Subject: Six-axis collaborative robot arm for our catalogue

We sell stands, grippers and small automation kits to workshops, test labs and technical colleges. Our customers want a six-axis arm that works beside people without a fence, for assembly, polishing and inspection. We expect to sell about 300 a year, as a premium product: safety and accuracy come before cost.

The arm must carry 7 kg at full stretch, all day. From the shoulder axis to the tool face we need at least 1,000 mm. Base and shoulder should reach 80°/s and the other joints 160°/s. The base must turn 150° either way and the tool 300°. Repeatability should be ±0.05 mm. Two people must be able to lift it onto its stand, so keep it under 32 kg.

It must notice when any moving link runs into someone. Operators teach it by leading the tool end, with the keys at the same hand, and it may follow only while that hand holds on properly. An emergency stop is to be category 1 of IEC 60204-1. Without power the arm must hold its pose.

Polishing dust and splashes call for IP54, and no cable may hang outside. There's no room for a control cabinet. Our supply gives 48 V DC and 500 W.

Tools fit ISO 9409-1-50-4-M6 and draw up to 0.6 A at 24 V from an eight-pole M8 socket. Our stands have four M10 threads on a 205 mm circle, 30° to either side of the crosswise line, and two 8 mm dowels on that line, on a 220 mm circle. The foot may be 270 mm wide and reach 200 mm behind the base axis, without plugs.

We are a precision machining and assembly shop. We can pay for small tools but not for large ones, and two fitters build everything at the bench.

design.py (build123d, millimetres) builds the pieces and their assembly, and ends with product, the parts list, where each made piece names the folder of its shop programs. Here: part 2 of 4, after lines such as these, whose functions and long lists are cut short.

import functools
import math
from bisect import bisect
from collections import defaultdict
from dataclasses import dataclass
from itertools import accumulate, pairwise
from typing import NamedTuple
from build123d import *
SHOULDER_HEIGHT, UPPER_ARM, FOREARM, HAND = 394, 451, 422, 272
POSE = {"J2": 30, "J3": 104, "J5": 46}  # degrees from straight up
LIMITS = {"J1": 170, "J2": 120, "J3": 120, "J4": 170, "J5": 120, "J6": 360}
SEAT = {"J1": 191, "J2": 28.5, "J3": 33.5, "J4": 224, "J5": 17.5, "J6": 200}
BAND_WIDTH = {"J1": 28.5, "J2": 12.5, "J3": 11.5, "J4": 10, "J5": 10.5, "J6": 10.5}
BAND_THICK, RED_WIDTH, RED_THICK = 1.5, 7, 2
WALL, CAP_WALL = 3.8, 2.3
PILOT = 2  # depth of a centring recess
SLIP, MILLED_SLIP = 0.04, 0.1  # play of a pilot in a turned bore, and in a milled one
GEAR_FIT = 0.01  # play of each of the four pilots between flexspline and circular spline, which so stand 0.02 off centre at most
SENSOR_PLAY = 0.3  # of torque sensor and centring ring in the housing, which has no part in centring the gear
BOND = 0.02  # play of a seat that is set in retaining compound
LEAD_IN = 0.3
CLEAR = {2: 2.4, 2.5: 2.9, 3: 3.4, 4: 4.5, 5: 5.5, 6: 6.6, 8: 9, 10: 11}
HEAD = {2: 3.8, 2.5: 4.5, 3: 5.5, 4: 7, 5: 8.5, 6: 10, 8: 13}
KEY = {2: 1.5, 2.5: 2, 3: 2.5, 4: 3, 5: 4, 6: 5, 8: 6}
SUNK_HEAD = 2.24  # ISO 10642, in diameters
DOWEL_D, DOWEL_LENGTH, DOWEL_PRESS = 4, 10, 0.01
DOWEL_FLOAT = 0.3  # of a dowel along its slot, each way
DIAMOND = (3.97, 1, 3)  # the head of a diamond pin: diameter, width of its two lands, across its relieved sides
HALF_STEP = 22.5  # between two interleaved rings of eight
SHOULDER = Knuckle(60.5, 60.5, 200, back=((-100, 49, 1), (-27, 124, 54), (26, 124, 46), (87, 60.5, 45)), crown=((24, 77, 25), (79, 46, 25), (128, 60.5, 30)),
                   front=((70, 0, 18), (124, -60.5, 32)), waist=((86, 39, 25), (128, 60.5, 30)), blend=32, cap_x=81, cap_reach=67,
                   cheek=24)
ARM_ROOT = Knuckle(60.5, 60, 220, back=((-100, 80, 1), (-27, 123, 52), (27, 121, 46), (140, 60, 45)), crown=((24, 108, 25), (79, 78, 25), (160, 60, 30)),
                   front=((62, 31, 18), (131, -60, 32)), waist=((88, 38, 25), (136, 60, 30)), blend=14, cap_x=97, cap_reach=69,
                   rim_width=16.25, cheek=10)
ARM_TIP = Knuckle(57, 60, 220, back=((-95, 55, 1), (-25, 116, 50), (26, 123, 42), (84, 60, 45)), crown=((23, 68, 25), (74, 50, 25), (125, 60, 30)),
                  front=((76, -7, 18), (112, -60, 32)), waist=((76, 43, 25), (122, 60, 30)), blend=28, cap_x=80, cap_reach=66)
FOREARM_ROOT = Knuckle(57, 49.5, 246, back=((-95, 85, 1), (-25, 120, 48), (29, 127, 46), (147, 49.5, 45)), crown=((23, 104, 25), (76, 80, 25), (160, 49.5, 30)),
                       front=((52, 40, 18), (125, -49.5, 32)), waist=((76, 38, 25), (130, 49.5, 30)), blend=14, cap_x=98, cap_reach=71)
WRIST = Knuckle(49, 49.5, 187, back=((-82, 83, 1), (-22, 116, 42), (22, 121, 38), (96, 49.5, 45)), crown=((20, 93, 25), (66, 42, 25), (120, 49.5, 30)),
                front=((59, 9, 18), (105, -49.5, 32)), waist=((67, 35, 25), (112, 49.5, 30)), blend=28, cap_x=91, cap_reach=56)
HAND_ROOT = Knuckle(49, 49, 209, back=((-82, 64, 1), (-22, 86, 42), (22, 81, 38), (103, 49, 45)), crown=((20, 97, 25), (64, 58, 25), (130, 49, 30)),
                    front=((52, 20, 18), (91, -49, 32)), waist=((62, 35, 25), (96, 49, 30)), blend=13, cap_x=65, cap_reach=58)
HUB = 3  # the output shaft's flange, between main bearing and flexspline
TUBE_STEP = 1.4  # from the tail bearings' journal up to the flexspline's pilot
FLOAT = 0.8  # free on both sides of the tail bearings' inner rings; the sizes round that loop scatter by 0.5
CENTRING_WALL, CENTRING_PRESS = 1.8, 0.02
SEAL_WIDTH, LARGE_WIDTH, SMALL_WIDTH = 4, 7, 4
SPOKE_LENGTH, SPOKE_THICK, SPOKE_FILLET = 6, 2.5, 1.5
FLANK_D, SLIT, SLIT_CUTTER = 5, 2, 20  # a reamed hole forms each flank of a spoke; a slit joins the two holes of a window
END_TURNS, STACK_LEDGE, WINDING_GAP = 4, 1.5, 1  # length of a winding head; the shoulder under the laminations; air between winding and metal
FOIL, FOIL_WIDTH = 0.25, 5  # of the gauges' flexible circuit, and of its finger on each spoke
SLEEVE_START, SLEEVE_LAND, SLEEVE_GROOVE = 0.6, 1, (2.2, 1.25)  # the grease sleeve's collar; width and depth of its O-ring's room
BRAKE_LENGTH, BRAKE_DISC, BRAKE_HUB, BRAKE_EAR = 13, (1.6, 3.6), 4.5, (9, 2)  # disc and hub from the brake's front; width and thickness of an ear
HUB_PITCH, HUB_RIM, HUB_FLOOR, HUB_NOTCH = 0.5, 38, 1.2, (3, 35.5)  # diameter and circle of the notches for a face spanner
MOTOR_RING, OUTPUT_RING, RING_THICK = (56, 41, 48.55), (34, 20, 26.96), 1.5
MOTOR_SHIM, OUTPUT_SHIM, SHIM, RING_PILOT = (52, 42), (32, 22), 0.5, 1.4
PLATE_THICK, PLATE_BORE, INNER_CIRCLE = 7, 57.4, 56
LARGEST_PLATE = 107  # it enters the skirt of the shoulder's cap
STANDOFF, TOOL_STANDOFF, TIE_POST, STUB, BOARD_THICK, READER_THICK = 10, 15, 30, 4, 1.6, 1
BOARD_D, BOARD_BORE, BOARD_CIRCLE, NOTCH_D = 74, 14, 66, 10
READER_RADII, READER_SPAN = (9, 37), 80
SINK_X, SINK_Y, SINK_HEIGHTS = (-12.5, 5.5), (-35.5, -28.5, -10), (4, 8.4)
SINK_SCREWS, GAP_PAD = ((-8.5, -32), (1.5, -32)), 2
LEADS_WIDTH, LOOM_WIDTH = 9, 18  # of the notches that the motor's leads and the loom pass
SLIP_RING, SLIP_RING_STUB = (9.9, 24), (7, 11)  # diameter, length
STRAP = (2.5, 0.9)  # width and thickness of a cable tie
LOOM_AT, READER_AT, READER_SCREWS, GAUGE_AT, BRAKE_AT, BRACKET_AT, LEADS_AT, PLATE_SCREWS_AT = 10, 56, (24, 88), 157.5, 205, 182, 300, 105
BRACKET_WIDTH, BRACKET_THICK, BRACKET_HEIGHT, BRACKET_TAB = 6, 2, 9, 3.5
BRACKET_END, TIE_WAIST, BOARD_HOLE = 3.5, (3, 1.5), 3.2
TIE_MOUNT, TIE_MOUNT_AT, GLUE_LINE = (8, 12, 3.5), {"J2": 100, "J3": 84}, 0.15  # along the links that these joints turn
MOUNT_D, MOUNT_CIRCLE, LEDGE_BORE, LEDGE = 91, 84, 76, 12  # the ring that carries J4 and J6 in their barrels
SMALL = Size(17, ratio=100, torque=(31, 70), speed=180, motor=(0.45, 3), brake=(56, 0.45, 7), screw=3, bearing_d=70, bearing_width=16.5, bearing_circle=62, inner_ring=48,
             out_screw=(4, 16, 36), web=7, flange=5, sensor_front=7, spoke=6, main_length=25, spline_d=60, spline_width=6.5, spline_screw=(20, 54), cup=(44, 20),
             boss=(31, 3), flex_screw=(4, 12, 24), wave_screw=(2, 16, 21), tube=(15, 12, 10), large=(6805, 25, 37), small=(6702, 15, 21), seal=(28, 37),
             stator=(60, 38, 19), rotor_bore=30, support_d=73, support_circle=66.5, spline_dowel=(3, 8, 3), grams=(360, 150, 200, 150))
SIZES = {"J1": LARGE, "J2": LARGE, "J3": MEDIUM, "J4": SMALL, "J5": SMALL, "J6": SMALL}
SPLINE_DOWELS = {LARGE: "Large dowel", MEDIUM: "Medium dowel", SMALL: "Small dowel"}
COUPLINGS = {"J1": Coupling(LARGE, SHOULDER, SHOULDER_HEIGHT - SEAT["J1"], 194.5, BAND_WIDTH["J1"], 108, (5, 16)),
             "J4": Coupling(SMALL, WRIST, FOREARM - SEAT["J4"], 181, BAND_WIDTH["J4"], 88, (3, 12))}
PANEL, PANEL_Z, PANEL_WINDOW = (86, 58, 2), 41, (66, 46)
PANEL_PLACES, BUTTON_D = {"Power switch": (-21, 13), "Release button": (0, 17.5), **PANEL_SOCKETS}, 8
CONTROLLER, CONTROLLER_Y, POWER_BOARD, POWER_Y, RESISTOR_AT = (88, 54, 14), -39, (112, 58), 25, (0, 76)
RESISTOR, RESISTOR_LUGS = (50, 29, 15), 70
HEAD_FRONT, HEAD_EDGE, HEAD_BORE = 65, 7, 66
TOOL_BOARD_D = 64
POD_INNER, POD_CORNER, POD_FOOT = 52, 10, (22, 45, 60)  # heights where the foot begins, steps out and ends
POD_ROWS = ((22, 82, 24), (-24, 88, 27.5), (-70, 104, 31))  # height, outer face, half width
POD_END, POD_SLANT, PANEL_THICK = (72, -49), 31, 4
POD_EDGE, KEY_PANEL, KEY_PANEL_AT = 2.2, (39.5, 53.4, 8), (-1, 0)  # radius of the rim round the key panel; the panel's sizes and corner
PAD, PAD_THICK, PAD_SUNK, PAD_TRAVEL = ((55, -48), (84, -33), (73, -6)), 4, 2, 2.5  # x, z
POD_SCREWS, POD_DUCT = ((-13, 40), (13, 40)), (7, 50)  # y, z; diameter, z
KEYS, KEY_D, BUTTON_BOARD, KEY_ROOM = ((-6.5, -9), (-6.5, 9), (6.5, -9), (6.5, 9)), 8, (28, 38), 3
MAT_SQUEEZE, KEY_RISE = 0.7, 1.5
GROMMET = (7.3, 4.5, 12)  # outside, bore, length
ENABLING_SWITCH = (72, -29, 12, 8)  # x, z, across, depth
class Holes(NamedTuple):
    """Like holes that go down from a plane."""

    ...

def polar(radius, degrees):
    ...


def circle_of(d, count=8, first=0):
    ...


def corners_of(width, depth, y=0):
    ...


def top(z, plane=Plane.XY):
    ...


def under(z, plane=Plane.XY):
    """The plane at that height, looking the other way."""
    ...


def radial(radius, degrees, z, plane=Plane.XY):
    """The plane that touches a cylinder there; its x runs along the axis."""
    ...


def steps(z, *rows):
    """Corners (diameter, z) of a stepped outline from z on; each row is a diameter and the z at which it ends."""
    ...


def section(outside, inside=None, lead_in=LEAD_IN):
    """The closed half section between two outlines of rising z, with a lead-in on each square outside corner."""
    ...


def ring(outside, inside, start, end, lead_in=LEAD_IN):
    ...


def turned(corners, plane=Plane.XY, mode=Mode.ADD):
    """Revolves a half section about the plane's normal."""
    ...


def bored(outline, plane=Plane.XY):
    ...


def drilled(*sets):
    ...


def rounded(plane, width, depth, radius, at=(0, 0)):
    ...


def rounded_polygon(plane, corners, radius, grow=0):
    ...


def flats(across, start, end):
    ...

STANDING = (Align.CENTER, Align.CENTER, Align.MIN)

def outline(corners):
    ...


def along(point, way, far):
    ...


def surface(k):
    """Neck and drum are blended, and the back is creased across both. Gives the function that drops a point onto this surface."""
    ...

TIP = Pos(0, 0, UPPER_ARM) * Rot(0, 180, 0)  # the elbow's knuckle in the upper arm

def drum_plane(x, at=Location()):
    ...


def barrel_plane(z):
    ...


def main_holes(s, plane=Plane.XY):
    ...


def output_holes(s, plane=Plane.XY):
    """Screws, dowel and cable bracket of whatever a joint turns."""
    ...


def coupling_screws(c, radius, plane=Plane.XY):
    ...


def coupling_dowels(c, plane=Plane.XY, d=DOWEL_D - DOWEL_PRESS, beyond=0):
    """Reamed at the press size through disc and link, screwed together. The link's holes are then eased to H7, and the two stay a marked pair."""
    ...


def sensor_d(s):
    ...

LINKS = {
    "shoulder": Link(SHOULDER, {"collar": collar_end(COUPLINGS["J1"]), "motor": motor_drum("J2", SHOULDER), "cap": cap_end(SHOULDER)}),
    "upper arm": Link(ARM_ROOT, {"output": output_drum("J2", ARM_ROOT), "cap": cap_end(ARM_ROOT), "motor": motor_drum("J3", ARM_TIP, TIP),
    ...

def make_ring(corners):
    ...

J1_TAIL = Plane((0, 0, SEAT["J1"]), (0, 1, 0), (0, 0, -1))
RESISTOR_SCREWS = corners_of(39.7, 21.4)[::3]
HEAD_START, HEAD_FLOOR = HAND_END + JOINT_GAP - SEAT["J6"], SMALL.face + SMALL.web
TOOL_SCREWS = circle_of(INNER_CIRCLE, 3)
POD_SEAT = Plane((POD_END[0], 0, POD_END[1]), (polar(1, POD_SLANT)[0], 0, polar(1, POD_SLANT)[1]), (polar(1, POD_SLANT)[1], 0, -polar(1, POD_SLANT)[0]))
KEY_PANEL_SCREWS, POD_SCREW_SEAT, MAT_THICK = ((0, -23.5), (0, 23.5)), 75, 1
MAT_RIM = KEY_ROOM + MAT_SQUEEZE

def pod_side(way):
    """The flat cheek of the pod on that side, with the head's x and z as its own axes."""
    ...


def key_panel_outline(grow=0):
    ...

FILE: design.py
def make_pod():
    _, outer, half = POD_ROWS[0]
    x, z, across, depth = ENABLING_SWITCH
    with BuildPart() as part:
        loft([rounded(top(level), face - POD_INNER, 2 * side, POD_CORNER, ((face + POD_INNER) / 2, 0)) for level, face, side in POD_ROWS])
        split(bisect_by=POD_SEAT.offset(PANEL_THICK), keep=Keep.BOTTOM)
        fillet(part.faces().sort_by(Axis(POD_SEAT.origin, POD_SEAT.z_dir))[-1].edges(), POD_EDGE)
        extrude(key_panel_outline(0.2), PANEL_THICK + 1, mode=Mode.SUBTRACT)
        for start, end, grow in ((*POD_FOOT[:2], 0), (*POD_FOOT[1:], 1)):
            extrude(rounded(top(start), outer - 20 + 2 * grow, 2 * (half + grow), POD_CORNER, (outer / 2 + 10, 0)), end - start)
        fillet(part.edges().group_by(Axis.Z)[-1], 2)
        bored(steps(0, (2 * HAND_ROOT.barrel, HEAD_FRONT)))
        extrude(rounded(POD_SEAT, BUTTON_BOARD[0] + 0.4, BUTTON_BOARD[1] + 0.4, 3), -MAT_THICK - KEY_ROOM - BOARD_THICK, mode=Mode.SUBTRACT)
        loft([rounded(POD_SEAT.offset(-4), BUTTON_BOARD[0] - 4, BUTTON_BOARD[1] - 4, 3), rounded(under(POD_FOOT[0] + 8), 22, 32, 3, (67, 0))], mode=Mode.SUBTRACT)
        extrude(rounded(top(POD_FOOT[0]), 20, 12, 3, (64, 0)), POD_DUCT[1] + 5 - POD_FOOT[0], mode=Mode.SUBTRACT)
        for way in (-1, 1):
            extrude(rounded_polygon(pod_side(way).offset(way * (PAD_SUNK + PAD_TRAVEL)), PAD, 4, 0.4), -way * (PAD_THICK + PAD_TRAVEL), mode=Mode.SUBTRACT)
            extrude(rounded(pod_side(way), across + 0.2, across + 0.2, 0.5, (x, z)), way * (PAD_SUNK + depth), mode=Mode.SUBTRACT)
            extrude(rounded(pod_side(way), 6, 6, 1, (x, z)), way * 18, mode=Mode.SUBTRACT)
        drilled(Holes(Plane.YZ.offset(outer + 2), POD_SCREWS, 8, outer + 2 - POD_SCREW_SEAT), Holes(Plane.YZ.offset(POD_SCREW_SEAT), POD_SCREWS, CLEAR[4], 35),
                Holes(Plane.YZ.offset(60), ((0, POD_DUCT[1]),), POD_DUCT[0], 20), Holes(POD_SEAT, KEY_PANEL_SCREWS, 1.8, 9))
    return part.part


def make_key_panel():
    with BuildPart() as part:
        extrude(key_panel_outline(), PANEL_THICK)
        face = POD_SEAT.offset(PANEL_THICK)
        drilled(Holes(face, KEYS, KEY_D + 0.6, PANEL_THICK), Holes(face, KEY_PANEL_SCREWS, 2.5, PANEL_THICK), Holes(face, KEY_PANEL_SCREWS, 4.8, 2))
    return part.part


def make_key_mat():
    with BuildPart() as part:
        extrude(rounded(Plane.XY, *BUTTON_BOARD, 3), MAT_RIM + MAT_THICK)
        extrude(rounded(Plane.XY, BUTTON_BOARD[0] - 4, BUTTON_BOARD[1] - 4, 1.5), MAT_RIM, mode=Mode.SUBTRACT)
        with Locations([(x, y, MAT_RIM + MAT_THICK) for x, y in KEYS]):
            Cylinder(KEY_D / 2, PANEL_THICK + KEY_RISE, align=STANDING)
        fillet(part.edges().group_by(Axis.Z)[-1], 0.8)
    return part.part


def grommet_section():
    return ring(*GROMMET[:2], 0, GROMMET[2], 0)


def make_pod_grommet():
    """It lines the duct, and seals it across the seam between head and pod."""
    return make_ring(grommet_section())


def make_enabling_pad():
    with BuildPart() as part:
        extrude(rounded_polygon(Plane.XY, PAD, 4), PAD_THICK)
    return part.part


def make_button_board():
    with BuildPart() as part:
        extrude(rounded(Plane.XY, *BUTTON_BOARD, 3), BOARD_THICK)
    return part.part


def make_tool_board():
    with BuildPart() as part:
        turned(ring(TOOL_BOARD_D, BOARD_BORE, 0, BOARD_THICK, 0))
        drilled(Holes(top(BOARD_THICK), TOOL_SCREWS, BOARD_HOLE, BOARD_THICK))
    return part.part


# ================================================================ made pieces of a joint
def output_shaft_section(s):
    """Its flange is clamped under the flexspline; its tail takes the output angle back to the encoder, whose hub is screwed on.
    The tail bearings slide on their g6 journal, so the rotor bearing alone holds the rotor along the axis."""
    d = s.tube[0]
    return section(steps(-8, (d - GEAR_FIT, 0), (s.boss[0], HUB), (d + TUBE_STEP, s.tail_z - FLOAT), (d - GEAR_FIT, s.tube_end)), steps(-8, (s.tube[1], s.tube_end)))


def output_shaft_holes(s):
    return [Holes(under(0), circle_of(s.flex_screw[2]), CLEAR[s.flex_screw[0]], HUB)]


def make_output_shaft(s):
    with BuildPart() as part:
        turned(output_shaft_section(s))
        drilled(*output_shaft_holes(s))
    return part.part


def sleeve_section(s):
    """It lines the hollow shaft, and the web of whatever the joint turns."""
    return ring(s.tube[1] - 0.2, s.tube[2], 0.2 - s.face - s.web, s.sleeve_end, 0)


def make_cable_sleeve(s):
    return make_ring(sleeve_section(s))


def centring_section(s, stock=0):
    return ring(s.centring_d + stock, s.centring_bore, -PILOT, s.flange + PILOT - LEAD_IN)


def make_centring_ring(s):
    """Pressed into the main bearing's outer ring, it passes the housing's flange and centres the torque sensor, and with it the circular spline."""
    return make_ring(centring_section(s))


def sensor_section(s):
    rear = s.spokes_z + SPOKE_LENGTH
    return section(steps(s.flange, (sensor_d(s) - SENSOR_PLAY, s.spokes_z), (s.sensor_bore + 2 * SPOKE_THICK, rear), (s.spline_d, s.spline_z)),
                   steps(s.flange, (s.centring_d + GEAR_FIT, s.flange + PILOT), (s.sensor_bore, rear), (s.pilot_d, s.spline_z)))


def sensor_holes(s):
    rear, spots = s.spokes_z + SPOKE_LENGTH, circle_of(s.spline_screw[1])
    holes = [Holes(under(s.flange), spots, HEAD[s.screw] + 0.5, rear - s.flange, "flat"), Holes(under(rear), spots, CLEAR[s.screw], s.spline_z - rear),
             Holes(under(s.flange), circle_of(s.bearing_circle, 8, HALF_STEP), s.screw, s.sensor_front, "tapped")]
    return holes + [Holes(top(s.spline_z), circle_of(s.support_circle, 1, GAUGE_AT), 4, s.spline_z - rear)] * (s.support_circle < s.spline_d)


def dowel_spot(s):
    return polar(s.spline_screw[1] / 2, HALF_STEP)


def dowel_slot(s):
    """The pilot alone centres the circular spline. Its dowel is free along this radial slot, and keys it against the peak torque by the flanks."""
    d, _, rise = s.spline_dowel
    with BuildSketch(top(s.spline_z - rise - 0.5)) as slot, Locations(dowel_spot(s)):
        SlotCenterToCenter(2 * DOWEL_FLOAT, d + SLIP, rotation=HALF_STEP)
    return slot.sketch


def flank_angle(s):
    """From the middle of a window to the hole at either end."""
    return round(HALF_STEP - math.degrees((s.spoke + FLANK_D) / (s.sensor_bore + SPOKE_THICK)), 1)


def spoke_flanks(s):
    depth = SPOKE_THICK + SPOKE_FILLET
    return [Holes(radial(s.sensor_bore / 2 + depth, 45 * k + side * flank_angle(s), s.spokes_z + SPOKE_LENGTH / 2), ((0, 0),), FLANK_D, depth + 0.5, "reamed")
            for k in range(8) for side in (-1, 1)]


def slit_centres(s):
    """Where the cutter stands when its rim runs out in both holes."""
    out, aside = polar(s.sensor_bore / 2 + 0.7 * SPOKE_THICK, flank_angle(s))
    return circle_of(2 * round(out - math.sqrt((SLIT_CUTTER / 2) ** 2 - aside**2), 1))


def make_torque_sensor(s):
    """Two rings joined by eight spokes: it holds the circular spline, and the arm's own side loads go through the main bearing.
    At peak torque their flanks bear 105 MPa at most, against a fatigue strength of 160, and the gauges' amplifiers give 0.75 of their 1.6 V."""
    with BuildPart() as part:
        turned(sensor_section(s))
        fillet(part.edges().filter_by(GeomType.CIRCLE).filter_by(lambda edge: abs(edge.radius - s.sensor_bore / 2 - SPOKE_THICK) < 0.01), SPOKE_FILLET)
        with Locations([(x, y, s.spokes_z + SPOKE_LENGTH / 2) for x, y in slit_centres(s)]):
            Cylinder(SLIT_CUTTER / 2, SLIT, mode=Mode.SUBTRACT)
        drilled(*spoke_flanks(s))
        drilled(*sensor_holes(s))
        extrude(dowel_slot(s), s.spline_width, mode=Mode.SUBTRACT)
    return part.part


def grease_sleeve_section(s):
    groove, collar, end = SLEEVE_START + SLEEVE_LAND, s.centring_bore - 0.4, s.spline_z - 1.5
    return section(steps(SLEEVE_START, (collar, groove), (s.groove_d, groove + SLEEVE_GROOVE[0]), (collar, groove + SLEEVE_GROOVE[0] + SLEEVE_LAND), (s.pilot_d - SLIP, end)),
                   steps(SLEEVE_START, (s.cup[0] + 1, end)))


def make_grease_sleeve(s):
    """It shuts the gear's grease off from the sensor's windows: bonded in the rear ring, clear of the spokes, and sealed in the centring ring by an O-ring."""
    return make_ring(grease_sleeve_section(s))


def support_section(s):
    """The laminations stop on a shoulder, and the winding head stands free in a well below it."""
    return section(steps(s.support_z, (s.support_d, s.support_end)),
                   steps(s.support_z, (s.pilot_d, s.seal_z), (s.seal[1], s.seal_z + SEAL_WIDTH), (s.large[2] - 3.5, s.large_z), (s.large[2] + BOND, s.stator_z - WINDING_GAP),
                         (s.stator[0] - 2 * STACK_LEDGE, s.stator_z + END_TURNS), (s.stator[0], s.support_end)))


def support_holes(s):
    return [Holes(under(s.support_z), circle_of(s.spline_screw[1]), s.screw, 10 + (s.screw > 4), "tapped", blind=True),
            Holes(top(s.support_end), circle_of(s.support_circle, 3, PLATE_SCREWS_AT), 3, 9, "tapped", blind=True),
            Holes(top(s.support_end), circle_of(s.support_circle, 1, GAUGE_AT), 3.5, 26),
            Holes(under(s.support_z), circle_of(s.support_circle, 1, -GAUGE_AT), 3.5, 26)]


def fills_its_drum(s):
    return s.support_d > BOARD_D


def support_notches(s):
    """One clocks the stator by the block that its leads come from; the other lets the loom in from the link's neck."""
    notches = [(s.stator_end - END_TURNS, LEADS_AT, LEADS_WIDTH)] + [(s.stator_end, LOOM_AT, LOOM_WIDTH)] * fills_its_drum(s)
    return [rounded(top(z).rotated((0, 0, angle)), 20, width, 3.2, ((s.stator[0] + s.support_d) / 4, 0)) for z, angle, width in notches]


def make_stator_support(s):
    with BuildPart() as part:
        turned(support_section(s))
        for notch in support_notches(s):
            extrude(notch, s.plate_z, mode=Mode.SUBTRACT)
        drilled(*support_holes(s))
    return part.part


def carrier_seat(s):
    return s.neck - 2.4


def rotor_shaft_section(s):
    start, rotor_end = s.large_z - PILOT, s.stator_end - END_TURNS
    return section(steps(start, (s.large[1] + 0.01, s.stator_z), (s.large[1] + 3, s.stator_z + END_TURNS), (s.rotor_bore - SLIP, rotor_end), (s.rotor_bore + 4, s.stator_end),
                         (s.brake_hub[0], s.brake_z + BRAKE_HUB), (s.neck, s.carrier_z), (carrier_seat(s) - SLIP, s.shaft_end)),
                   steps(start, (s.tube[0] + 2, s.tail_z - 1), (s.small[2] - 2.5, s.tail_z), (s.small[2] + BOND, s.shaft_end)))


def rotor_shaft_flats(s):
    """They drive the brake's disc."""
    return s.brake_hub[1], s.brake_z, s.brake_z + BRAKE_HUB


def rotor_shaft_holes(s):
    return [Holes(under(s.large_z - PILOT), circle_of(s.wave_screw[2], 4), s.wave_screw[0], 1.5 + 2.2 * s.wave_screw[0], "tapped", blind=True)]


def make_rotor_shaft(s):
    with BuildPart() as part:
        turned(rotor_shaft_section(s))
        flats(*rotor_shaft_flats(s))
        drilled(*rotor_shaft_holes(s))
    return part.part


def carrier_section(s):
    outside, bore, _ = MOTOR_RING
    return section(steps(s.carrier_z, (s.neck, s.plate_z + 0.5), (outside, s.shims_z), (bore - SLIP, s.shims_z + RING_PILOT)),
                   steps(s.carrier_z, (carrier_seat(s), s.shaft_end), (bore - 2, s.shims_z + RING_PILOT)))


def make_ring_carrier(s):
    return make_ring(carrier_section(s))


def hub_notches(s):
    d, circle = HUB_NOTCH
    return [rounded(top(s.tube_end).rotated((0, 0, angle)), 3 * d, d, d / 2 - 0.2, (circle / 2 + d, 0)) for angle in range(0, 360, 90)]


def encoder_hub_section(s):
    end = s.shims_z + RING_PILOT
    return section(steps(s.hub_z, (s.small[2] - 1.5, s.tube_end), (HUB_RIM, end)),
                   steps(s.hub_z, (s.tube[0], s.tube_end), (s.tube[1], s.shims_z), (OUTPUT_RING[0] + SLIP, end)))


def make_encoder_hub(s):
    """A cap nut that seats on the end of the output shaft. The 2 mm pins of a face spanner enter its notches along the axis, between the two magnet rings.
    With it off, the motor side slides off the gear side."""
    with BuildPart() as part:
        turned(encoder_hub_section(s))
        for notch in hub_notches(s):
            extrude(notch, HUB_FLOOR + RING_PILOT, mode=Mode.SUBTRACT)
    return part.part


BOARD_SCREWS = circle_of(BOARD_CIRCLE, 3)
READER_SPOTS, BRACKET_SPOT = tuple(polar(BOARD_CIRCLE / 2, angle) for angle in READER_SCREWS), polar(BOARD_CIRCLE / 2, BRACKET_AT)


def plate_holes(s):
    face = top(PLATE_THICK)
    return [Holes(face, circle_of(s.support_circle, 3, PLATE_SCREWS_AT), CLEAR[3], PLATE_THICK),
            Holes(face, (*BOARD_SCREWS, *READER_SPOTS, BRACKET_SPOT, *SINK_SCREWS), 3, PLATE_THICK, "tapped")]


def plate_d(s):
    return min(max(s.support_d, BOARD_D), LARGEST_PLATE)


def plate_outline(s):
    root = s.support_circle / 2 - 2
    notches = [(LEADS_AT, LEADS_WIDTH, root), (GAUGE_AT, 6, root), (BRAKE_AT, 6, root)] + [(LOOM_AT, LOOM_WIDTH, BOARD_D / 2 + 2)] * fills_its_drum(s)
    with BuildSketch() as sketch:
        Circle(plate_d(s) / 2)
        Circle(PLATE_BORE / 2, mode=Mode.SUBTRACT)
        for angle, width, floor in notches:
            with Locations(Rot(0, 0, angle) * Pos(floor + 15, 0)):
                RectangleRounded(30, width, 2, mode=Mode.SUBTRACT)
    return sketch.sketch


def make_brake_plate(s):
    with BuildPart() as part:
        extrude(plate_outline(s), PLATE_THICK)
        drilled(*plate_holes(s))
    return part.part


SINK_SECTION = ((SINK_Y[0], 0), (SINK_Y[2], 0), (SINK_Y[2], SINK_HEIGHTS[1]), (SINK_Y[1], SINK_HEIGHTS[1]), (SINK_Y[1], SINK_HEIGHTS[0]), (SINK_Y[0], SINK_HEIGHTS[0]))
SINK_HOLES = Holes(top(SINK_HEIGHTS[0]), SINK_SCREWS, CLEAR[3], SINK_HEIGHTS[0])


def make_heat_block():
    """It leads the motor bridge's heat from the board to the brake plate, and so along the motor's own way into the housing.
    The bridge loses 3.1 W at 8 A; through 5.5 K/W that is 17 K above the stator support."""
    with BuildPart() as part:
        with BuildSketch(Plane.YZ.offset(SINK_X[0])):
            Polygon(*SINK_SECTION, align=None)
        extrude(amount=SINK_X[1] - SINK_X[0])
        drilled(SINK_HOLES)
    return part.part


def make_gap_pad():
    with BuildPart() as part, Locations((SINK_X[0], SINK_Y[1])):
        Box(SINK_X[1] - SINK_X[0], SINK_Y[2] - SINK_Y[1], GAP_PAD, align=Align.MIN)
    return part.part


def make_cable_bracket(circle):
    """The loom is tied to the waist of its tab, on the joint's axis."""
    t, end = BRACKET_THICK, circle / 2 + BRACKET_END
    with BuildPart() as part:
        with BuildSketch(Plane.XZ) as bent:
            Polygon((BRACKET_TAB, 0), (end, 0), (end, t), (BRACKET_TAB + t, t), (BRACKET_TAB + t, BRACKET_HEIGHT),
                    (BRACKET_TAB, BRACKET_HEIGHT), align=None)
            fillet(bent.vertices().sort_by_distance((BRACKET_TAB + t, t))[0], t)
            fillet(bent.vertices().sort_by_distance((BRACKET_TAB, 0))[0], 2 * t)
        extrude(amount=BRACKET_WIDTH / 2, both=True)
        with Locations([(BRACKET_TAB, way * BRACKET_WIDTH / 2, BRACKET_HEIGHT - TIE_WAIST[0]) for way in (-1, 1)]):
            Box(4 * t, *TIE_WAIST[::-1], mode=Mode.SUBTRACT)
        drilled(Holes(top(t), ((circle / 2, 0),), BOARD_HOLE, t))
    return part.part


def make_drive_board():
    with BuildPart() as part:
        turned(ring(BOARD_D, BOARD_BORE, 0, BOARD_THICK, 0))
        drilled(Holes(top(BOARD_THICK), BOARD_SCREWS, BOARD_HOLE, BOARD_THICK),
                Holes(top(BOARD_THICK), tuple(polar(BOARD_D / 2 - 2, angle) for angle in (READER_AT, GAUGE_AT, BRAKE_AT, LEADS_AT)), NOTCH_D, BOARD_THICK))
    return part.part


def make_encoder_board():
    with BuildPart() as part:
        with BuildSketch() as sector:
            Circle(READER_RADII[1])
            Circle(READER_RADII[0], mode=Mode.SUBTRACT)
            Polygon((0, 0), polar(BOARD_D, READER_AT - READER_SPAN / 2), polar(BOARD_D, READER_AT + READER_SPAN / 2), align=None, mode=Mode.INTERSECT)
            fillet(sector.vertices(), 1)
        extrude(amount=READER_THICK)
        drilled(Holes(top(READER_THICK), READER_SPOTS, BOARD_HOLE, READER_THICK))
    return part.part


def mount_section():
    s = SMALL
    return section(steps(-PILOT, (MOUNT_D - MILLED_SLIP, s.flange + PILOT)), steps(-PILOT, (s.bearing_d + SLIP, 0), (s.flange_bore, s.flange), (sensor_d(s), s.flange + PILOT)))


MOUNT_HOLES = [main_holes(SMALL), Holes(under(-PILOT), circle_of(MOUNT_CIRCLE), CLEAR[3], SMALL.flange + 2 * PILOT)]


def make_mounting_ring():
    with BuildPart() as part:
        turned(mount_section())
        drilled(*MOUNT_HOLES)
    return part.part


def coupling_section(c):
    s = c.size
    return section(steps(s.face - PILOT, (c.d - MILLED_SLIP, s.face + s.web)), steps(s.face - PILOT, (s.inner_ring + SLIP, s.face), (s.tube[1], s.face + s.web)))


def coupling_holes(c):
    d, length = c.screw
    return [Holes(spot, ((0, 0),), d, length - 3, "tapped", blind=True) for spot in coupling_screws(c, c.d / 2)]

def make_coupling_disc(c):
    with BuildPart() as part:
        turned(coupling_section(c))
        drilled(*output_holes(c.size), coupling_dowels(c), *coupling_holes(c))
    return part.part


# ================================================================ bought parts
def make_main_outer(s):
    """Crossed roller bearing with its own lip seal; its bore, recess and holes are made to order."""
    with BuildPart() as part:
        turned(section(steps(-s.bearing_width, (s.bearing_d, 0)), steps(-s.bearing_width, (s.inner_ring + 0.2, -PILOT), (s.centring_d - CENTRING_PRESS, 0))))
        spots, face = circle_of(s.bearing_circle, 8, HALF_STEP), under(-s.bearing_width)
        drilled(Holes(face, spots, CLEAR[s.screw], s.bearing_width), Holes(face, spots, HEAD[s.screw] + 0.6, s.screw + 0.5))
    return part.part


def inner_ring_holes(s):
    (out, out_length, out_circle), (flex, flex_length, flex_circle) = s.out_screw, s.flex_screw
    return [Holes(under(-s.face), circle_of(out_circle, 8, HALF_STEP), out, out_length - s.web + 2, "tapped", blind=True),
            Holes(top(0), circle_of(flex_circle), flex, flex_length - HUB - s.boss[1] + 2, "tapped", blind=True)]


def make_main_inner(s):
    with BuildPart() as part:
        turned(ring(s.inner_ring, s.tube[0], -s.face, 0))
        drilled(*inner_ring_holes(s), Holes(under(-s.face), circle_of(s.out_screw[2], 1), DOWEL_D - DOWEL_PRESS, DOWEL_LENGTH / 2))
    return part.part


def make_circular_spline(s):
    with BuildPart() as part:
        turned(section(steps(s.spline_z - 1.5, (s.pilot_d - GEAR_FIT, s.spline_z), (s.spline_d, s.support_z), (s.pilot_d - GEAR_FIT, s.support_z + 1.5)),
                       steps(s.spline_z - 1.5, (s.cup[0] + 0.4, s.support_z + 1.5))))
        duct = circle_of(s.spline_screw[1], 1, GAUGE_AT) * (s.support_circle < s.spline_d)
        drilled(Holes(top(s.support_z), circle_of(s.spline_screw[1]) + duct, CLEAR[s.screw], s.spline_width),
                Holes(top(s.support_z), (dowel_spot(s),), s.spline_dowel[0] - DOWEL_PRESS, s.spline_width))
    return part.part


def make_flexspline(s):
    d, boss_end = s.cup[0], HUB + s.boss[1]
    with BuildPart() as part:
        turned(section(steps(HUB, (d - 1, s.spline_z), (d, s.support_z)),
                       [*steps(HUB, (s.tube[0] + TUBE_STEP + GEAR_FIT, boss_end)), (s.boss[0], boss_end), (s.boss[0], HUB + 0.6), (d - 2, HUB + 0.6), (d - 2, s.support_z)], 0))
        drilled(Holes(top(boss_end), circle_of(s.flex_screw[2]), CLEAR[s.flex_screw[0]], s.boss[1]))
    return part.part


def make_wave_generator(s):
    with BuildPart() as part:
        turned(section(steps(s.spline_z + 1, (s.cup[0] - 2.2, s.support_z), (s.seal[0], s.large_z)),
                       steps(s.spline_z + 1, (s.tube[0] + 2, s.large_z - PILOT), (s.large[1] + SLIP, s.large_z))))
        drilled(Holes(under(s.spline_z + 1), circle_of(s.wave_screw[2], 4), CLEAR[s.wave_screw[0]], s.large_z - s.spline_z))
    return part.part


def make_stator(s):
    """The laminations, a winding head at each end, and the insulating block that the leads come from."""
    (outside, bore, _), start, end = s.stator, s.stator_z + END_TURNS, s.stator_end - END_TURNS
    head = outside - 2 * (STACK_LEDGE + WINDING_GAP)
    with BuildPart() as part:
        turned(section(steps(s.stator_z, (head, start), (outside - SLIP, end), (head, s.stator_end)),
                       steps(s.stator_z, (bore + 2 * WINDING_GAP, start), (bore, end), (bore + 2 * WINDING_GAP, s.stator_end))))
        with Locations(Rot(0, 0, LEADS_AT) * Pos(outside / 2 + 0.5, 0, end + 0.5)):
            Box(9, 8.6, END_TURNS - 1, align=STANDING)
    return part.part


def make_gauge_bridge(s):
    """A flexible strip that is wound round the sensor's rear ring, with a finger and a shear gauge on each spoke, and a potted block for its leads.
    Every other spoke belongs to one of two full bridges: opposite gauges cancel side force, bending and heat."""
    spoke, rear, rim = s.sensor_bore + 2 * SPOKE_THICK + SLIP, s.spokes_z + SPOKE_LENGTH - SLIP / 2, s.spline_d + SLIP
    start = s.spokes_z + SPOKE_FILLET
    with BuildPart() as part:
        turned(section(steps(start, (spoke + 2 * FOIL, rear - FOIL), (rim + 2 * FOIL, rear + 3)), steps(start, (spoke, rear), (rim, rear + 3)), 0))
        for less in (FOIL, 0):
            fillet(part.edges().filter_by(GeomType.CIRCLE).sort_by_distance((0, spoke / 2 + less, rear - less))[0], SPOKE_FILLET - less)
        with BuildSketch(top(s.spokes_z)):
            Circle(rim / 2)
            Rectangle(rim, 2, align=(Align.MIN, Align.CENTER))
            with PolarLocations(spoke / 2, 8, HALF_STEP):
                Rectangle(30, FOIL_WIDTH, mode=Mode.SUBTRACT)
            with Locations(polar(s.support_circle / 2, GAUGE_AT)):
                Circle(2)
        extrude(amount=2 * SPOKE_LENGTH, mode=Mode.SUBTRACT)
        with Locations(Rot(0, 0, GAUGE_AT) * Pos(spoke / 2 + 0.1, 0, s.spokes_z + 2)):
            Box((s.support_circle - spoke) / 2 + 1.2, 4, 2.5, align=(Align.MIN, Align.CENTER, Align.MIN))
    return part.part


def make_rotor(s):
    return make_ring(ring(s.stator[1] - 1.2, s.rotor_bore, s.stator_z + END_TURNS, s.stator_end - END_TURNS))


def make_inner_ring(bearing, width):
    _, bore, outside = bearing
    return make_ring(ring(bore + 0.32 * (outside - bore), bore, 0, width))


def make_outer_ring(bearing, width):
    """With the balls and their seals."""
    _, bore, outside = bearing
    race, lip = outside - 0.32 * (outside - bore), bore + 0.32 * (outside - bore) + 0.2
    return make_ring(section(steps(0, (outside, width)), steps(0, (race, 0.2), (lip, width - 0.2), (race, width))))


def make_shaft_seal(s):
    shaft, d = s.seal
    return make_ring(section(steps(0, (d + 0.25, SEAL_WIDTH)), [(d - 2, 0), (d - 2, 3), (shaft + 4, 3), (shaft + 2, 0.8), (shaft, 0.8), (shaft, 1.4), (shaft + 2, SEAL_WIDTH)], 0))


def make_magnet_ring(sizes):
    return make_ring(ring(*sizes[:2], 0, RING_THICK, 0.1))


def make_shim(sizes):
    return make_ring(ring(*sizes, 0, SHIM, 0))


def make_brake_magnet(s):
    """Springs press the armature and the disc against the front plate; the coil draws it off. Its ears are made to order."""
    d, (front, rear), (width, thick) = s.brake[0], BRAKE_DISC, BRAKE_EAR
    mouth, inner = s.brake_hub[0] + 2, d / 2 - 3
    with BuildPart() as part:
        turned(section(steps(0, (d, BRAKE_LENGTH)), steps(0, (mouth, front - 0.1), (d - 4, rear + 0.1), (mouth, BRAKE_HUB + 1), (s.neck + 2, BRAKE_LENGTH)), 0))
        with BuildSketch(top(BRAKE_LENGTH)):
            with PolarLocations(inner, 3, PLATE_SCREWS_AT):
                RectangleRounded(s.support_d / 2 - inner, width, 3, align=(Align.MIN, Align.CENTER))
            with PolarLocations(inner, 1, BRAKE_AT):
                Rectangle(s.support_circle / 2 + 1.5 - inner, 4, align=(Align.MIN, Align.CENTER))
        extrude(amount=-thick)
        drilled(Holes(top(BRAKE_LENGTH), circle_of(s.support_circle, 3, PLATE_SCREWS_AT), BOARD_HOLE, thick))
    return part.part


def make_brake_disc(s):
    hub, across = s.brake_hub
    with BuildPart() as part:
        turned(ring(s.brake[0] - 5, 0, *BRAKE_DISC, 0))
        with BuildSketch():
            Circle(hub / 2 + 0.15)
            Rectangle(across + 0.15, 2 * hub, mode=Mode.INTERSECT)
        extrude(amount=BRAKE_HUB, mode=Mode.SUBTRACT)
    return part.part


def make_slip_ring_case():
    (d, length), (stub, _) = SLIP_RING, SLIP_RING_STUB
    return make_ring(section(steps(-length, (d, 0)), steps(-length, (0, 2 - length), (stub + 1.1, -2), (stub + 0.1, 0))))


def make_slip_ring_core():
    (_, length), (stub, rise) = SLIP_RING, SLIP_RING_STUB
    return make_ring(section(steps(2.05 - length, (stub + 1, -2.05), (stub, rise))))


def make_cable_tie():
    """Drawn tight round the slip ring's core and the waist of the tail bracket."""
    core, (width, thick) = SLIP_RING_STUB[0] / 2, STRAP
    with BuildSketch() as held:
        Circle(core)
        Rectangle(BRACKET_TAB + BRACKET_THICK, BRACKET_WIDTH - TIE_WAIST[1], align=(Align.MIN, Align.CENTER))
    with BuildPart() as part:
        extrude(offset(held.sketch, thick, mode=Mode.PRIVATE), width / 2, both=True)
        with Locations((-core - 2, 0)):
            Box(3, 4, 4)
        extrude(held.sketch, width, both=True, mode=Mode.SUBTRACT)
    return part.part


def make_standoff(length, stub):
    with BuildPart() as part:
        with BuildSketch():
            RegularPolygon(2.5, 6, major_radius=False)
        extrude(amount=length)
        turned(ring(3, 0, -stub, 0, 0))
        bored(steps(max(length - 7, 0.5), (3, length)))
    return part.part


def make_tie_mount():
    with BuildPart() as part:
        extrude(rounded(Plane.XY, *TIE_MOUNT[:2], 1.5), TIE_MOUNT[2])
        with Locations((0, 0, 1)):
            Box(TIE_MOUNT[0], 3, 1.3, align=STANDING, mode=Mode.SUBTRACT)
    return part.part


def make_dowel(d=DOWEL_D, length=DOWEL_LENGTH):
    return make_ring(ring(d, 0, 0, length, d / 10))


def make_diamond_pin():
    """Pressed in with its lands across the radius, it clocks a piece and leaves the centring to the pilot."""
    (d, land, across), half = DIAMOND, DOWEL_LENGTH / 2
    tip = math.sqrt(d**2 - land**2) / 2 * across / (across - land)
    with BuildPart() as part:
        turned(section(steps(0, (DOWEL_D, half), (d, DOWEL_LENGTH))))
        with BuildSketch(top(half)):
            Circle(DOWEL_D)
            Polygon((across / 2, 0), (0, tip), (-across / 2, 0), (0, -tip), mode=Mode.SUBTRACT)
        extrude(amount=half, mode=Mode.SUBTRACT)
    return part.part


def hex_socket(z, across, depth):
    with BuildSketch(top(z)) as socket:
        RegularPolygon(across / 2, 6, major_radius=False)
    extrude(socket.sketch, -depth, mode=Mode.SUBTRACT)


def make_cap_screw(d, length):
    with BuildPart() as part:
        turned(section(steps(-length, (d, 0), (HEAD[d], d)), lead_in=d / 10))
        hex_socket(d, KEY[d], 0.55 * d)
    return part.part


def make_sunk_screw(d, length):
    with BuildPart() as part:
        turned(section([(d, -length), (d, d * (1 - SUNK_HEAD) / 2), (SUNK_HEAD * d, 0)], lead_in=d / 10))
        hex_socket(0, (d + 1) / 2, 0.44 * d)
    return part.part


def make_button_screw(d, length):
    with BuildPart() as part:
        turned(section([(d, -length), (d, 0), (1.9 * d, 0), (1.9 * d, 0.08 * d), (1.73 * d, 0.22 * d), (1.3 * d, 0.42 * d), (0.8 * d, 0.55 * d)], lead_in=d / 10))
        hex_socket(0.55 * d, (d + 1) / 2, 0.35 * d)
    return part.part


def make_tapping_screw():
    with BuildPart() as part:
        turned(section([(0.4, -9.5), (2.2, -7.7), (2.2, 0), (4.2, 0), (4.2, 1.1), (2.8, 1.8)], lead_in=0))
        for turn in (0, 90):
            extrude(rounded(top(0.9).rotated((0, 0, turn)), 2.2, 0.5, 0.1), 1, mode=Mode.SUBTRACT)
    return part.part


def contacts(z, count, circle):
    drilled(Holes(top(z), circle_of(circle, count), 0.8, 3))


def make_panel_socket(poles):
    """M12 socket, IEC 61076-2."""
    with BuildPart() as part:
        turned(section(steps(-10, (16, 0), (19, 3), (14, 13))))
        turned(ring(12, 8.2, 5, 14, 0), mode=Mode.SUBTRACT)
        contacts(13, poles, 5)
    return part.part


def make_socket_nut():
    with BuildPart() as part:
        with BuildSketch():
            RegularPolygon(9.5, 6, major_radius=False)
            Circle(8, mode=Mode.SUBTRACT)
        extrude(amount=3)
    return part.part


def make_tool_socket():
    """M8 socket, IEC 61076-2-104."""
    with BuildPart() as part:
        turned(section(steps(-6, (8, 0), (11, 6))))
        Box(10, 12, 20, mode=Mode.INTERSECT)
        turned(ring(8, 5.6, 1, 7, 0), mode=Mode.SUBTRACT)
        contacts(6, 8, 3.6)
    return part.part


def make_socket_cap():
    return make_ring(section(steps(-4, (8, 0), (10, 1.5)) + [(8, 2.5)], steps(-4, (6, 0), (0, 2.5))))


def make_power_switch():
    with BuildPart() as part:
        Box(21, 15, 2, align=STANDING)
        with Locations((0, 0, -11)):
            Box(19, 12.7, 11, align=STANDING)
        with Locations((-3.5, 0, -17.1), (3.5, 0, -17.1)):
            Box(0.8, 4.8, 6.1, align=STANDING)
        with BuildSketch(Plane.XZ):
            Polygon((-8.3, 2), (8.3, 2), (8.3, 5.1), (-8.3, 3.1), align=None)
        extrude(amount=5, both=True)
        with BuildSketch(Plane.XZ):
            Polygon((-9.4, -8), (9.4, -8), (10.1, -PANEL[2]), (-10.1, -PANEL[2]), align=None)
        extrude(amount=2, both=True)
    return part.part


def make_release_button():
    d, panel = BUTTON_D, -PANEL[2]
    return make_ring(section([(d, -12), (d, panel - 3), (d + 1, panel), *steps(panel, (d, 0), (d + 2.5, 1.5), (d - 2, 3))], lead_in=0))


CONTROLLER_HOLES = Holes(under(0), corners_of(CONTROLLER[0] - 10, CONTROLLER[1] - 10), 3, 7, "tapped", blind=True)
CONTROLLER_SOCKETS = {"supply": (22, 14, 7.4, 7.4), "network": (-24, 14, 11.8, 4.8)}


def make_controller():
    with BuildPart() as part:
        extrude(rounded(Plane.XY, *CONTROLLER[:2], 4), CONTROLLER[2])
        for x, y, width, depth in CONTROLLER_SOCKETS.values():
            extrude(rounded(top(CONTROLLER[2]), width, depth, 0.2, (x, y)), -6.5, mode=Mode.SUBTRACT)
        drilled(CONTROLLER_HOLES)
    return part.part


def make_braking_resistor():
    with BuildPart() as part:
        extrude(rounded(Plane.XY, *RESISTOR[:2], 1), 2)
        Box(RESISTOR[0], RESISTOR[2], RESISTOR[2], align=STANDING)
        turned(ring(2, 0, -RESISTOR_LUGS / 2, RESISTOR_LUGS / 2, 0), Plane.YZ.shift_origin((0, 0, 7)))
        drilled(Holes(top(2), RESISTOR_SCREWS, 3.2, 2))
    return part.part


def make_enabling_switch():
    """Off, on, off. The pad is bonded to its plunger, and sinks into the pod with it."""
    _, _, across, depth = ENABLING_SWITCH
    with BuildPart() as part:
        extrude(rounded(top(-depth), across, across, 0.5), depth - PAD_TRAVEL)
        turned(ring(across - 2, 0, -PAD_TRAVEL, 0, 0))
    return part.part


# ================================================================ where the copies stand, and the order they go together in
# The joints' screws are of class 12.9. Screws are set in thread locker, which also seals their holes,
# and machined faces between housings in flange sealant; neither is listed
FLIP, TURN_OVER = Rot(180, 0, 0), Rot(0, 180, 0)
BODY = ["base", "shoulder", "upper arm", "forearm", "wrist", "hand", "tool head"]
FRAME = {"shoulder": Pos(0, 0, SHOULDER_HEIGHT) * TURN_OVER, "upper arm": Pos(0, 0, SHOULDER_HEIGHT) * Rot(POSE["J2"], 0, 0)}
FRAME["elbow"] = FRAME["upper arm"] * TIP
FRAME["forearm"] = FRAME["upper arm"] * Pos(0, 0, UPPER_ARM) * Rot(POSE["J3"], 0, 0)
FRAME["wrist"] = FRAME["forearm"] * Pos(0, 0, FOREARM) * TURN_OVER
FRAME["hand"] = FRAME["forearm"] * Pos(0, 0, FOREARM) * Rot(POSE["J5"], 0, 0)
# Two frames at each main bearing's seat: the housing's looks toward the motor, the next link's toward the output
TAIL = {"J1": J1_TAIL.location, "J2": FRAME["shoulder"] * drum_plane(-SEAT["J2"]).location, "J3": FRAME["elbow"] * drum_plane(-SEAT["J3"]).location,
        "J4": FRAME["forearm"] * barrel_plane(SEAT["J4"]).location, "J5": FRAME["wrist"] * drum_plane(-SEAT["J5"]).location,
        "J6": FRAME["hand"] * barrel_plane(SEAT["J6"]).location}
OUT = {"J1": FRAME["shoulder"] * barrel_plane(COUPLINGS["J1"].seat).location, "J2": FRAME["upper arm"] * drum_plane(SEAT["J2"]).location,
       "J3": FRAME["forearm"] * drum_plane(SEAT["J3"]).location, "J4": FRAME["wrist"] * barrel_plane(COUPLINGS["J4"].seat).location,
       "J5": FRAME["hand"] * drum_plane(SEAT["J5"]).location, "J6": FRAME["hand"] * Pos(0, 0, SEAT["J6"])}
CAPS = {"Shoulder cap": (SHOULDER, "shoulder", "shoulder"), "Upper arm cap": (ARM_ROOT, "upper arm", "upper arm"), "Elbow cap": (ARM_TIP, "elbow", "upper arm"),
        "Forearm cap": (FOREARM_ROOT, "forearm", "forearm"), "Wrist cap": (WRIST, "wrist", "wrist"), "Hand cap": (HAND_ROOT, "hand", "hand")}

places, bodies, joins, named = defaultdict(list), defaultdict(list), [], defaultdict(dict)


def place(piece, body, *locations):
    """Enters copies of a piece, and gives their names."""
    names = [f"{piece}-{len(places[piece]) + k + 1}" for k in range(len(locations))]
    places[piece] += locations
    bodies[body] += names
    return names


def point(frame, x=0, y=0, z=0):
    return [round(v, 3) for v in (frame * Pos(x, y, z)).position]


def way(frame, x=0, y=0, z=1):
    return [round(v, 7) for v in (frame * Pos(x, y, z)).position - frame.position]


def put(names, frame, travel=30):
    """A step of the order: these copies come in along the frame's z."""
    return {"put": names, "from": way(frame), "travel": travel}


def group(name, group_steps, frame, travel):
    return [{"group": name, "steps": group_steps}, put([f"@{name}"], frame, travel)]


def screwed(body, frame, spots, z, d, length, head="Screw"):
    return put(place(f"{head} M{d}x{length}", body, *(frame * Pos(x, y, z) for x, y in spots)), frame, length + 5)


def join(first, second, how):
    joins.extend([a, second[0], how] for a in first)


def sides(joint):
    n = int(joint[1])
    return BODY[n - 1], BODY[n], f"{joint} rotor"


def gear_side(joint):
    s, tail, out, (fixed, moving, _), c = SIZES[joint], TAIL[joint], OUT[joint], sides(joint), named[joint]
    c["outer"], centring = place(f"Main bearing outer {s.name}", fixed, tail), place(f"Centring ring {s.name}", fixed, tail)
    for role, piece in (("inner", "Main bearing inner"), ("tube", "Output shaft"), ("flexspline", "Flexspline"), ("sleeve", "Cable sleeve")):
        c[role] = place(f"{piece} {s.name}", moving, out * FLIP)
    dowel = place("Diamond pin", moving, out * Pos(s.out_screw[2] / 2, 0, s.face - DOWEL_LENGTH / 2))
    join(c["sleeve"], c["tube"], "glue")
    join(dowel, c["inner"], "press")
    join(centring, c["outer"], "press")
    d, length, circle = s.flex_screw
    return [{"put": c["outer"] + c["inner"]}, put(dowel, out), put(centring, tail), put(c["tube"], tail), put(c["flexspline"], tail, 110),
            screwed(moving, out * FLIP, circle_of(circle), HUB + s.boss[1], d, length), put(c["sleeve"], out, 130)]


def motor_side(joint):
    s, tail, (fixed, moving, rotor), c = SIZES[joint], TAIL[joint], sides(joint), named[joint]
    ahead = tail * FLIP
    for role, piece, body, z in (("support", "Stator support", fixed, 0), ("seal", "Shaft seal", fixed, s.seal_z), ("stator", "Stator", fixed, 0),
                                 ("large outer", "Rotor bearing outer", fixed, s.large_z), ("large inner", "Rotor bearing inner", rotor, s.large_z),
                                 ("shaft", "Rotor shaft", rotor, 0), ("rotor", "Rotor", rotor, 0), ("wave", "Wave generator", rotor, 0),
                                 ("spline", "Circular spline", fixed, 0), ("sensor", "Torque sensor", fixed, 0), ("gauges", "Gauge bridge", fixed, 0),
                                 ("grease sleeve", "Grease sleeve", fixed, 0), ("brake", "Brake magnet", fixed, s.brake_z), ("disc", "Brake disc", rotor, s.brake_z),
                                 ("plate", "Brake plate", fixed, s.plate_z), ("carrier", "Ring carrier", rotor, 0)):
        c[role] = place(f"{piece} {s.name}", body, tail * Pos(0, 0, z))
    c["shim"], c["magnet"] = place("Motor shim", rotor, tail * Pos(0, 0, s.shims_z)), place("Motor magnet ring", rotor, tail * Pos(0, 0, s.rings_z))
    c["dowel"] = place(SPLINE_DOWELS[s], fixed, tail * Pos(*dowel_spot(s), s.spline_z - s.spline_dowel[2]))
    o_ring = place(f"O-ring {s.groove_d:g}", fixed, tail * Pos(0, 0, SLEEVE_START + SLEEVE_LAND + SLEEVE_GROOVE[0] / 2))
    for a, b, how in (("seal", "support", "press"), ("large outer", "support", "glue"), ("stator", "support", "glue"), ("rotor", "shaft", "glue"), ("large inner", "shaft", "press"),
                      ("dowel", "spline", "press"), ("gauges", "sensor", "glue"), ("grease sleeve", "sensor", "glue"), ("carrier", "shaft", "glue"),
                      ("shim", "carrier", "glue"), ("magnet", "shim", "glue"), ("magnet", "carrier", "glue")):
        join(c[a], c[b], how)
    tail_bearings = []
    for at in (tail * Pos(0, 0, s.tail_z + k * SMALL_WIDTH) for k in range(2)):
        outer = place(f"Tail bearing outer {s.name}", rotor, at)
        join(outer, c["shaft"], "glue")
        tail_bearings.append(put(outer + place(f"Tail bearing inner {s.name}", moving, at), tail))
    return [{"put": c["support"]}, put(c["large outer"] + c["large inner"], tail, 55), put(c["seal"], ahead), put(c["stator"], tail, 45),
            *group(f"{joint} rotor", [{"put": c["shaft"]}, put(c["rotor"], ahead, 40), *tail_bearings], tail, 55),
            put(c["wave"], ahead), screwed(rotor, ahead, circle_of(s.wave_screw[2], 4), -s.spline_z - 1, *s.wave_screw[:2]), put(c["spline"], ahead), put(c["dowel"], ahead),
            *group(f"{joint} sensor", [{"put": c["sensor"]}, {"put": c["gauges"], "in_place": "wound"}], ahead, 30),
            screwed(fixed, ahead, circle_of(s.spline_screw[1]), -s.spokes_z - SPOKE_LENGTH, s.screw, s.spline_screw[0]),
            put(c["grease sleeve"], ahead, 35), {"put": o_ring, "in_place": "threaded"}, put(c["brake"] + c["disc"], tail), put(c["plate"], tail),
            screwed(fixed, tail, circle_of(s.support_circle, 3, PLATE_SCREWS_AT), s.deck_z, 3, 16), put(c["carrier"], tail), put(c["shim"], tail), put(c["magnet"], tail)]


def slip_ring(joint):
    """It lies in the tail of the hollow shaft, and its core is tied to the tail bracket. Gives the steps before and after that bracket."""
    (fixed, moving, _), c, at = sides(joint), named[joint], TAIL[joint] * Pos(0, 0, SIZES[joint].sleeve_end)
    c["slip case"], c["slip core"] = place("Slip ring case", moving, at), place("Slip ring core", fixed, at)
    join(c["slip case"], c["sleeve"], "glue")
    strap = place("Cable tie", fixed, TAIL[joint] * Pos(0, 0, SIZES[joint].deck_z + BRACKET_HEIGHT - TIE_WAIST[0]) * Rot(0, 0, BRACKET_AT))
    for role in ("slip core", "tail bracket"):
        join(strap, c[role], "tie")
    return [put(c["slip case"] + c["slip core"], at)], [{"put": strap, "in_place": "tied"}]


def drive(joint):
    """Gear side and motor side meet at the housing's flange; the encoder follows from behind."""
    s, tail, out, (fixed, moving, _), c = SIZES[joint], TAIL[joint], OUT[joint], sides(joint), named[joint]
    order = [*group(f"{joint} gear side", gear_side(joint), out, 130), *group(f"{joint} motor side", motor_side(joint), tail, 160),
             screwed(fixed, tail * FLIP, circle_of(s.bearing_circle, 8, HALF_STEP), s.bearing_width - s.screw - 0.5, s.screw, s.main_length)]
    hub, magnet, deck = place(f"Encoder hub {s.name}", moving, tail), place("Output magnet ring", moving, tail * Pos(0, 0, s.rings_z)), tail * Pos(0, 0, s.deck_z)
    shim = place("Output shim", moving, tail * Pos(0, 0, s.shims_z))
    join(shim + magnet, hub, "glue")
    join(magnet, shim, "glue")
    c["reader"], c["tail bracket"] = place("Encoder board", fixed, deck), place("Tail bracket", fixed, deck * Rot(0, 0, BRACKET_AT))
    before, after = slip_ring(joint) if LIMITS[joint] > 180 else ([], [])
    return [*order, put(hub, tail), put(shim, tail), put(magnet, tail), *before, put(c["reader"] + c["tail bracket"], tail),
            screwed(fixed, deck, READER_SPOTS, READER_THICK, 3, 6), screwed(fixed, deck, [BRACKET_SPOT], BRACKET_THICK, 3, 8), *after]


def drive_board(joint):
    """It goes on when the joint's loom has been threaded and tied."""
    deck, fixed, c = TAIL[joint] * Pos(0, 0, SIZES[joint].deck_z), sides(joint)[0], named[joint]
    c["standoffs"], c["board"] = place("Board standoff", fixed, *(deck * Pos(x, y) for x, y in BOARD_SCREWS)), place("Drive board", fixed, deck * Pos(0, 0, STANDOFF))
    screws = screwed(fixed, deck, BOARD_SCREWS, STANDOFF + BOARD_THICK, 3, 6)
    c["last"] = screws["put"]
    block, pad = place("Heat block", fixed, deck), place("Gap pad", fixed, deck * Pos(0, 0, SINK_HEIGHTS[1]))
    join(pad, block, "glue")
    return [put(c["standoffs"], deck), put(block, deck), screwed(fixed, deck, SINK_SCREWS, SINK_HEIGHTS[0], 3, 10), put(pad, deck), put(c["board"], deck), screws]


def on_output(joint, piece, frame):
    """A coupled roll joint's bracket stands on a post, which gives the loom more length to twist in."""
    s, out, moving, c = SIZES[joint], OUT[joint], sides(joint)[1], named[joint]
    (d, length, circle), web, spot = s.out_screw, out * Pos(0, 0, s.face + s.web), polar(INNER_CIRCLE / 2, 180)
    rise = TIE_POST * (joint in COUPLINGS)
    c["driven"], c["out bracket"] = place(piece, moving, frame), place("Cable bracket", moving, web * Pos(0, 0, rise) * Rot(0, 0, 180))
    post = [put(place("Tie post", moving, web * Pos(*spot)), out)] if rise else []
    screw = screwed(moving, web, [spot], rise + BRACKET_THICK, 3, 8)
    c["out bracket screw"] = screw["put"]
    return [put(c["driven"], out, 30), screwed(moving, web, circle_of(circle, 8, HALF_STEP), 0, d, length), *post, put(c["out bracket"], out, 60), screw]


def tie_mount(joint):
    """It comes in through the cap's bore, and is bonded to the back of the neck."""
    body, c, z = sides(joint)[1], named[joint], TIE_MOUNT_AT[joint]
    k, frame = LINKS[body].knuckle, FRAME[body]
    spot, normal = surface(k)((outline(k.back)(z), 0, z))
    c["tie mount"] = place("Tie mount", body, frame * Plane(tuple(along(spot, normal, -WALL - GLUE_LINE)), (0, -1, 0), (-normal[0], 0, -normal[2])).location)
    join(c["tie mount"], c["driven"], "glue")
    return {"put": c["tie mount"], "path": [way(frame, -4, 0, k.drum / 2 - z), way(frame, k.drum, 0, 0)]}


def coupled(joint, piece, following):
    """The link gets its own drive first, with a cord past it that draws the tied loom up the neck as the collar closes."""
    c, out, moving = COUPLINGS[joint], OUT[joint], sides(joint)[1]
    order = on_output(joint, f"Coupling disc {c.size.name}", out)
    dowels = place("Dowel", moving, *(out * Pos(x, y, c.size.face + c.size.web - DOWEL_LENGTH / 2) for x, y in coupling_dowels(c).spots))
    join(dowels, named[joint]["driven"], "press")
    return [*order, put(dowels, out), *group(moving, [{"put": place(piece, moving, FRAME[moving])}, *drive(following)], out, 80),
            *(screwed(moving, out * spot.location, [(0, 0)], -0.3, *c.screw, "Sunk screw") for spot in coupling_screws(c, c.knuckle.barrel - BAND_THICK))]


def cartridge(joint):
    tail, fixed = TAIL[joint], sides(joint)[0]
    return [*group(f"{joint} drive", [{"put": place("Mounting ring", fixed, tail)}, *drive(joint), *drive_board(joint)], tail * FLIP, 130),
            screwed(fixed, tail * FLIP, circle_of(MOUNT_CIRCLE), PILOT, 3, 16)]


def red_ring(piece, body, frame, seat):
    names = place(piece, body, frame)
    join(names, [seat], "glue")
    return put(names, frame)


def band(joint):
    (fixed, moving, _), out = sides(joint), OUT[joint]
    body, z = (fixed, PILOT - BAND_WIDTH[joint]) if joint in POSE else (moving, COUPLINGS[joint].seat - COUPLINGS[joint].end if joint in COUPLINGS else HEAD_START)
    names = place(f"{joint} band", body, out * Pos(0, 0, z))
    join(names, [f"{body.capitalize()}-1"], "press")
    # A roll joint's band is stretched over the link that has just been screwed on
    return put(names, out, 50) if joint in POSE else {"put": names, "in_place": "threaded"}


def gasket(piece, frame, outward):
    """Closed-cell foam with an adhesive back."""
    names = place(piece, "base", frame)
    join(names, ["Foot-1"], "glue")
    return put(names, outward)
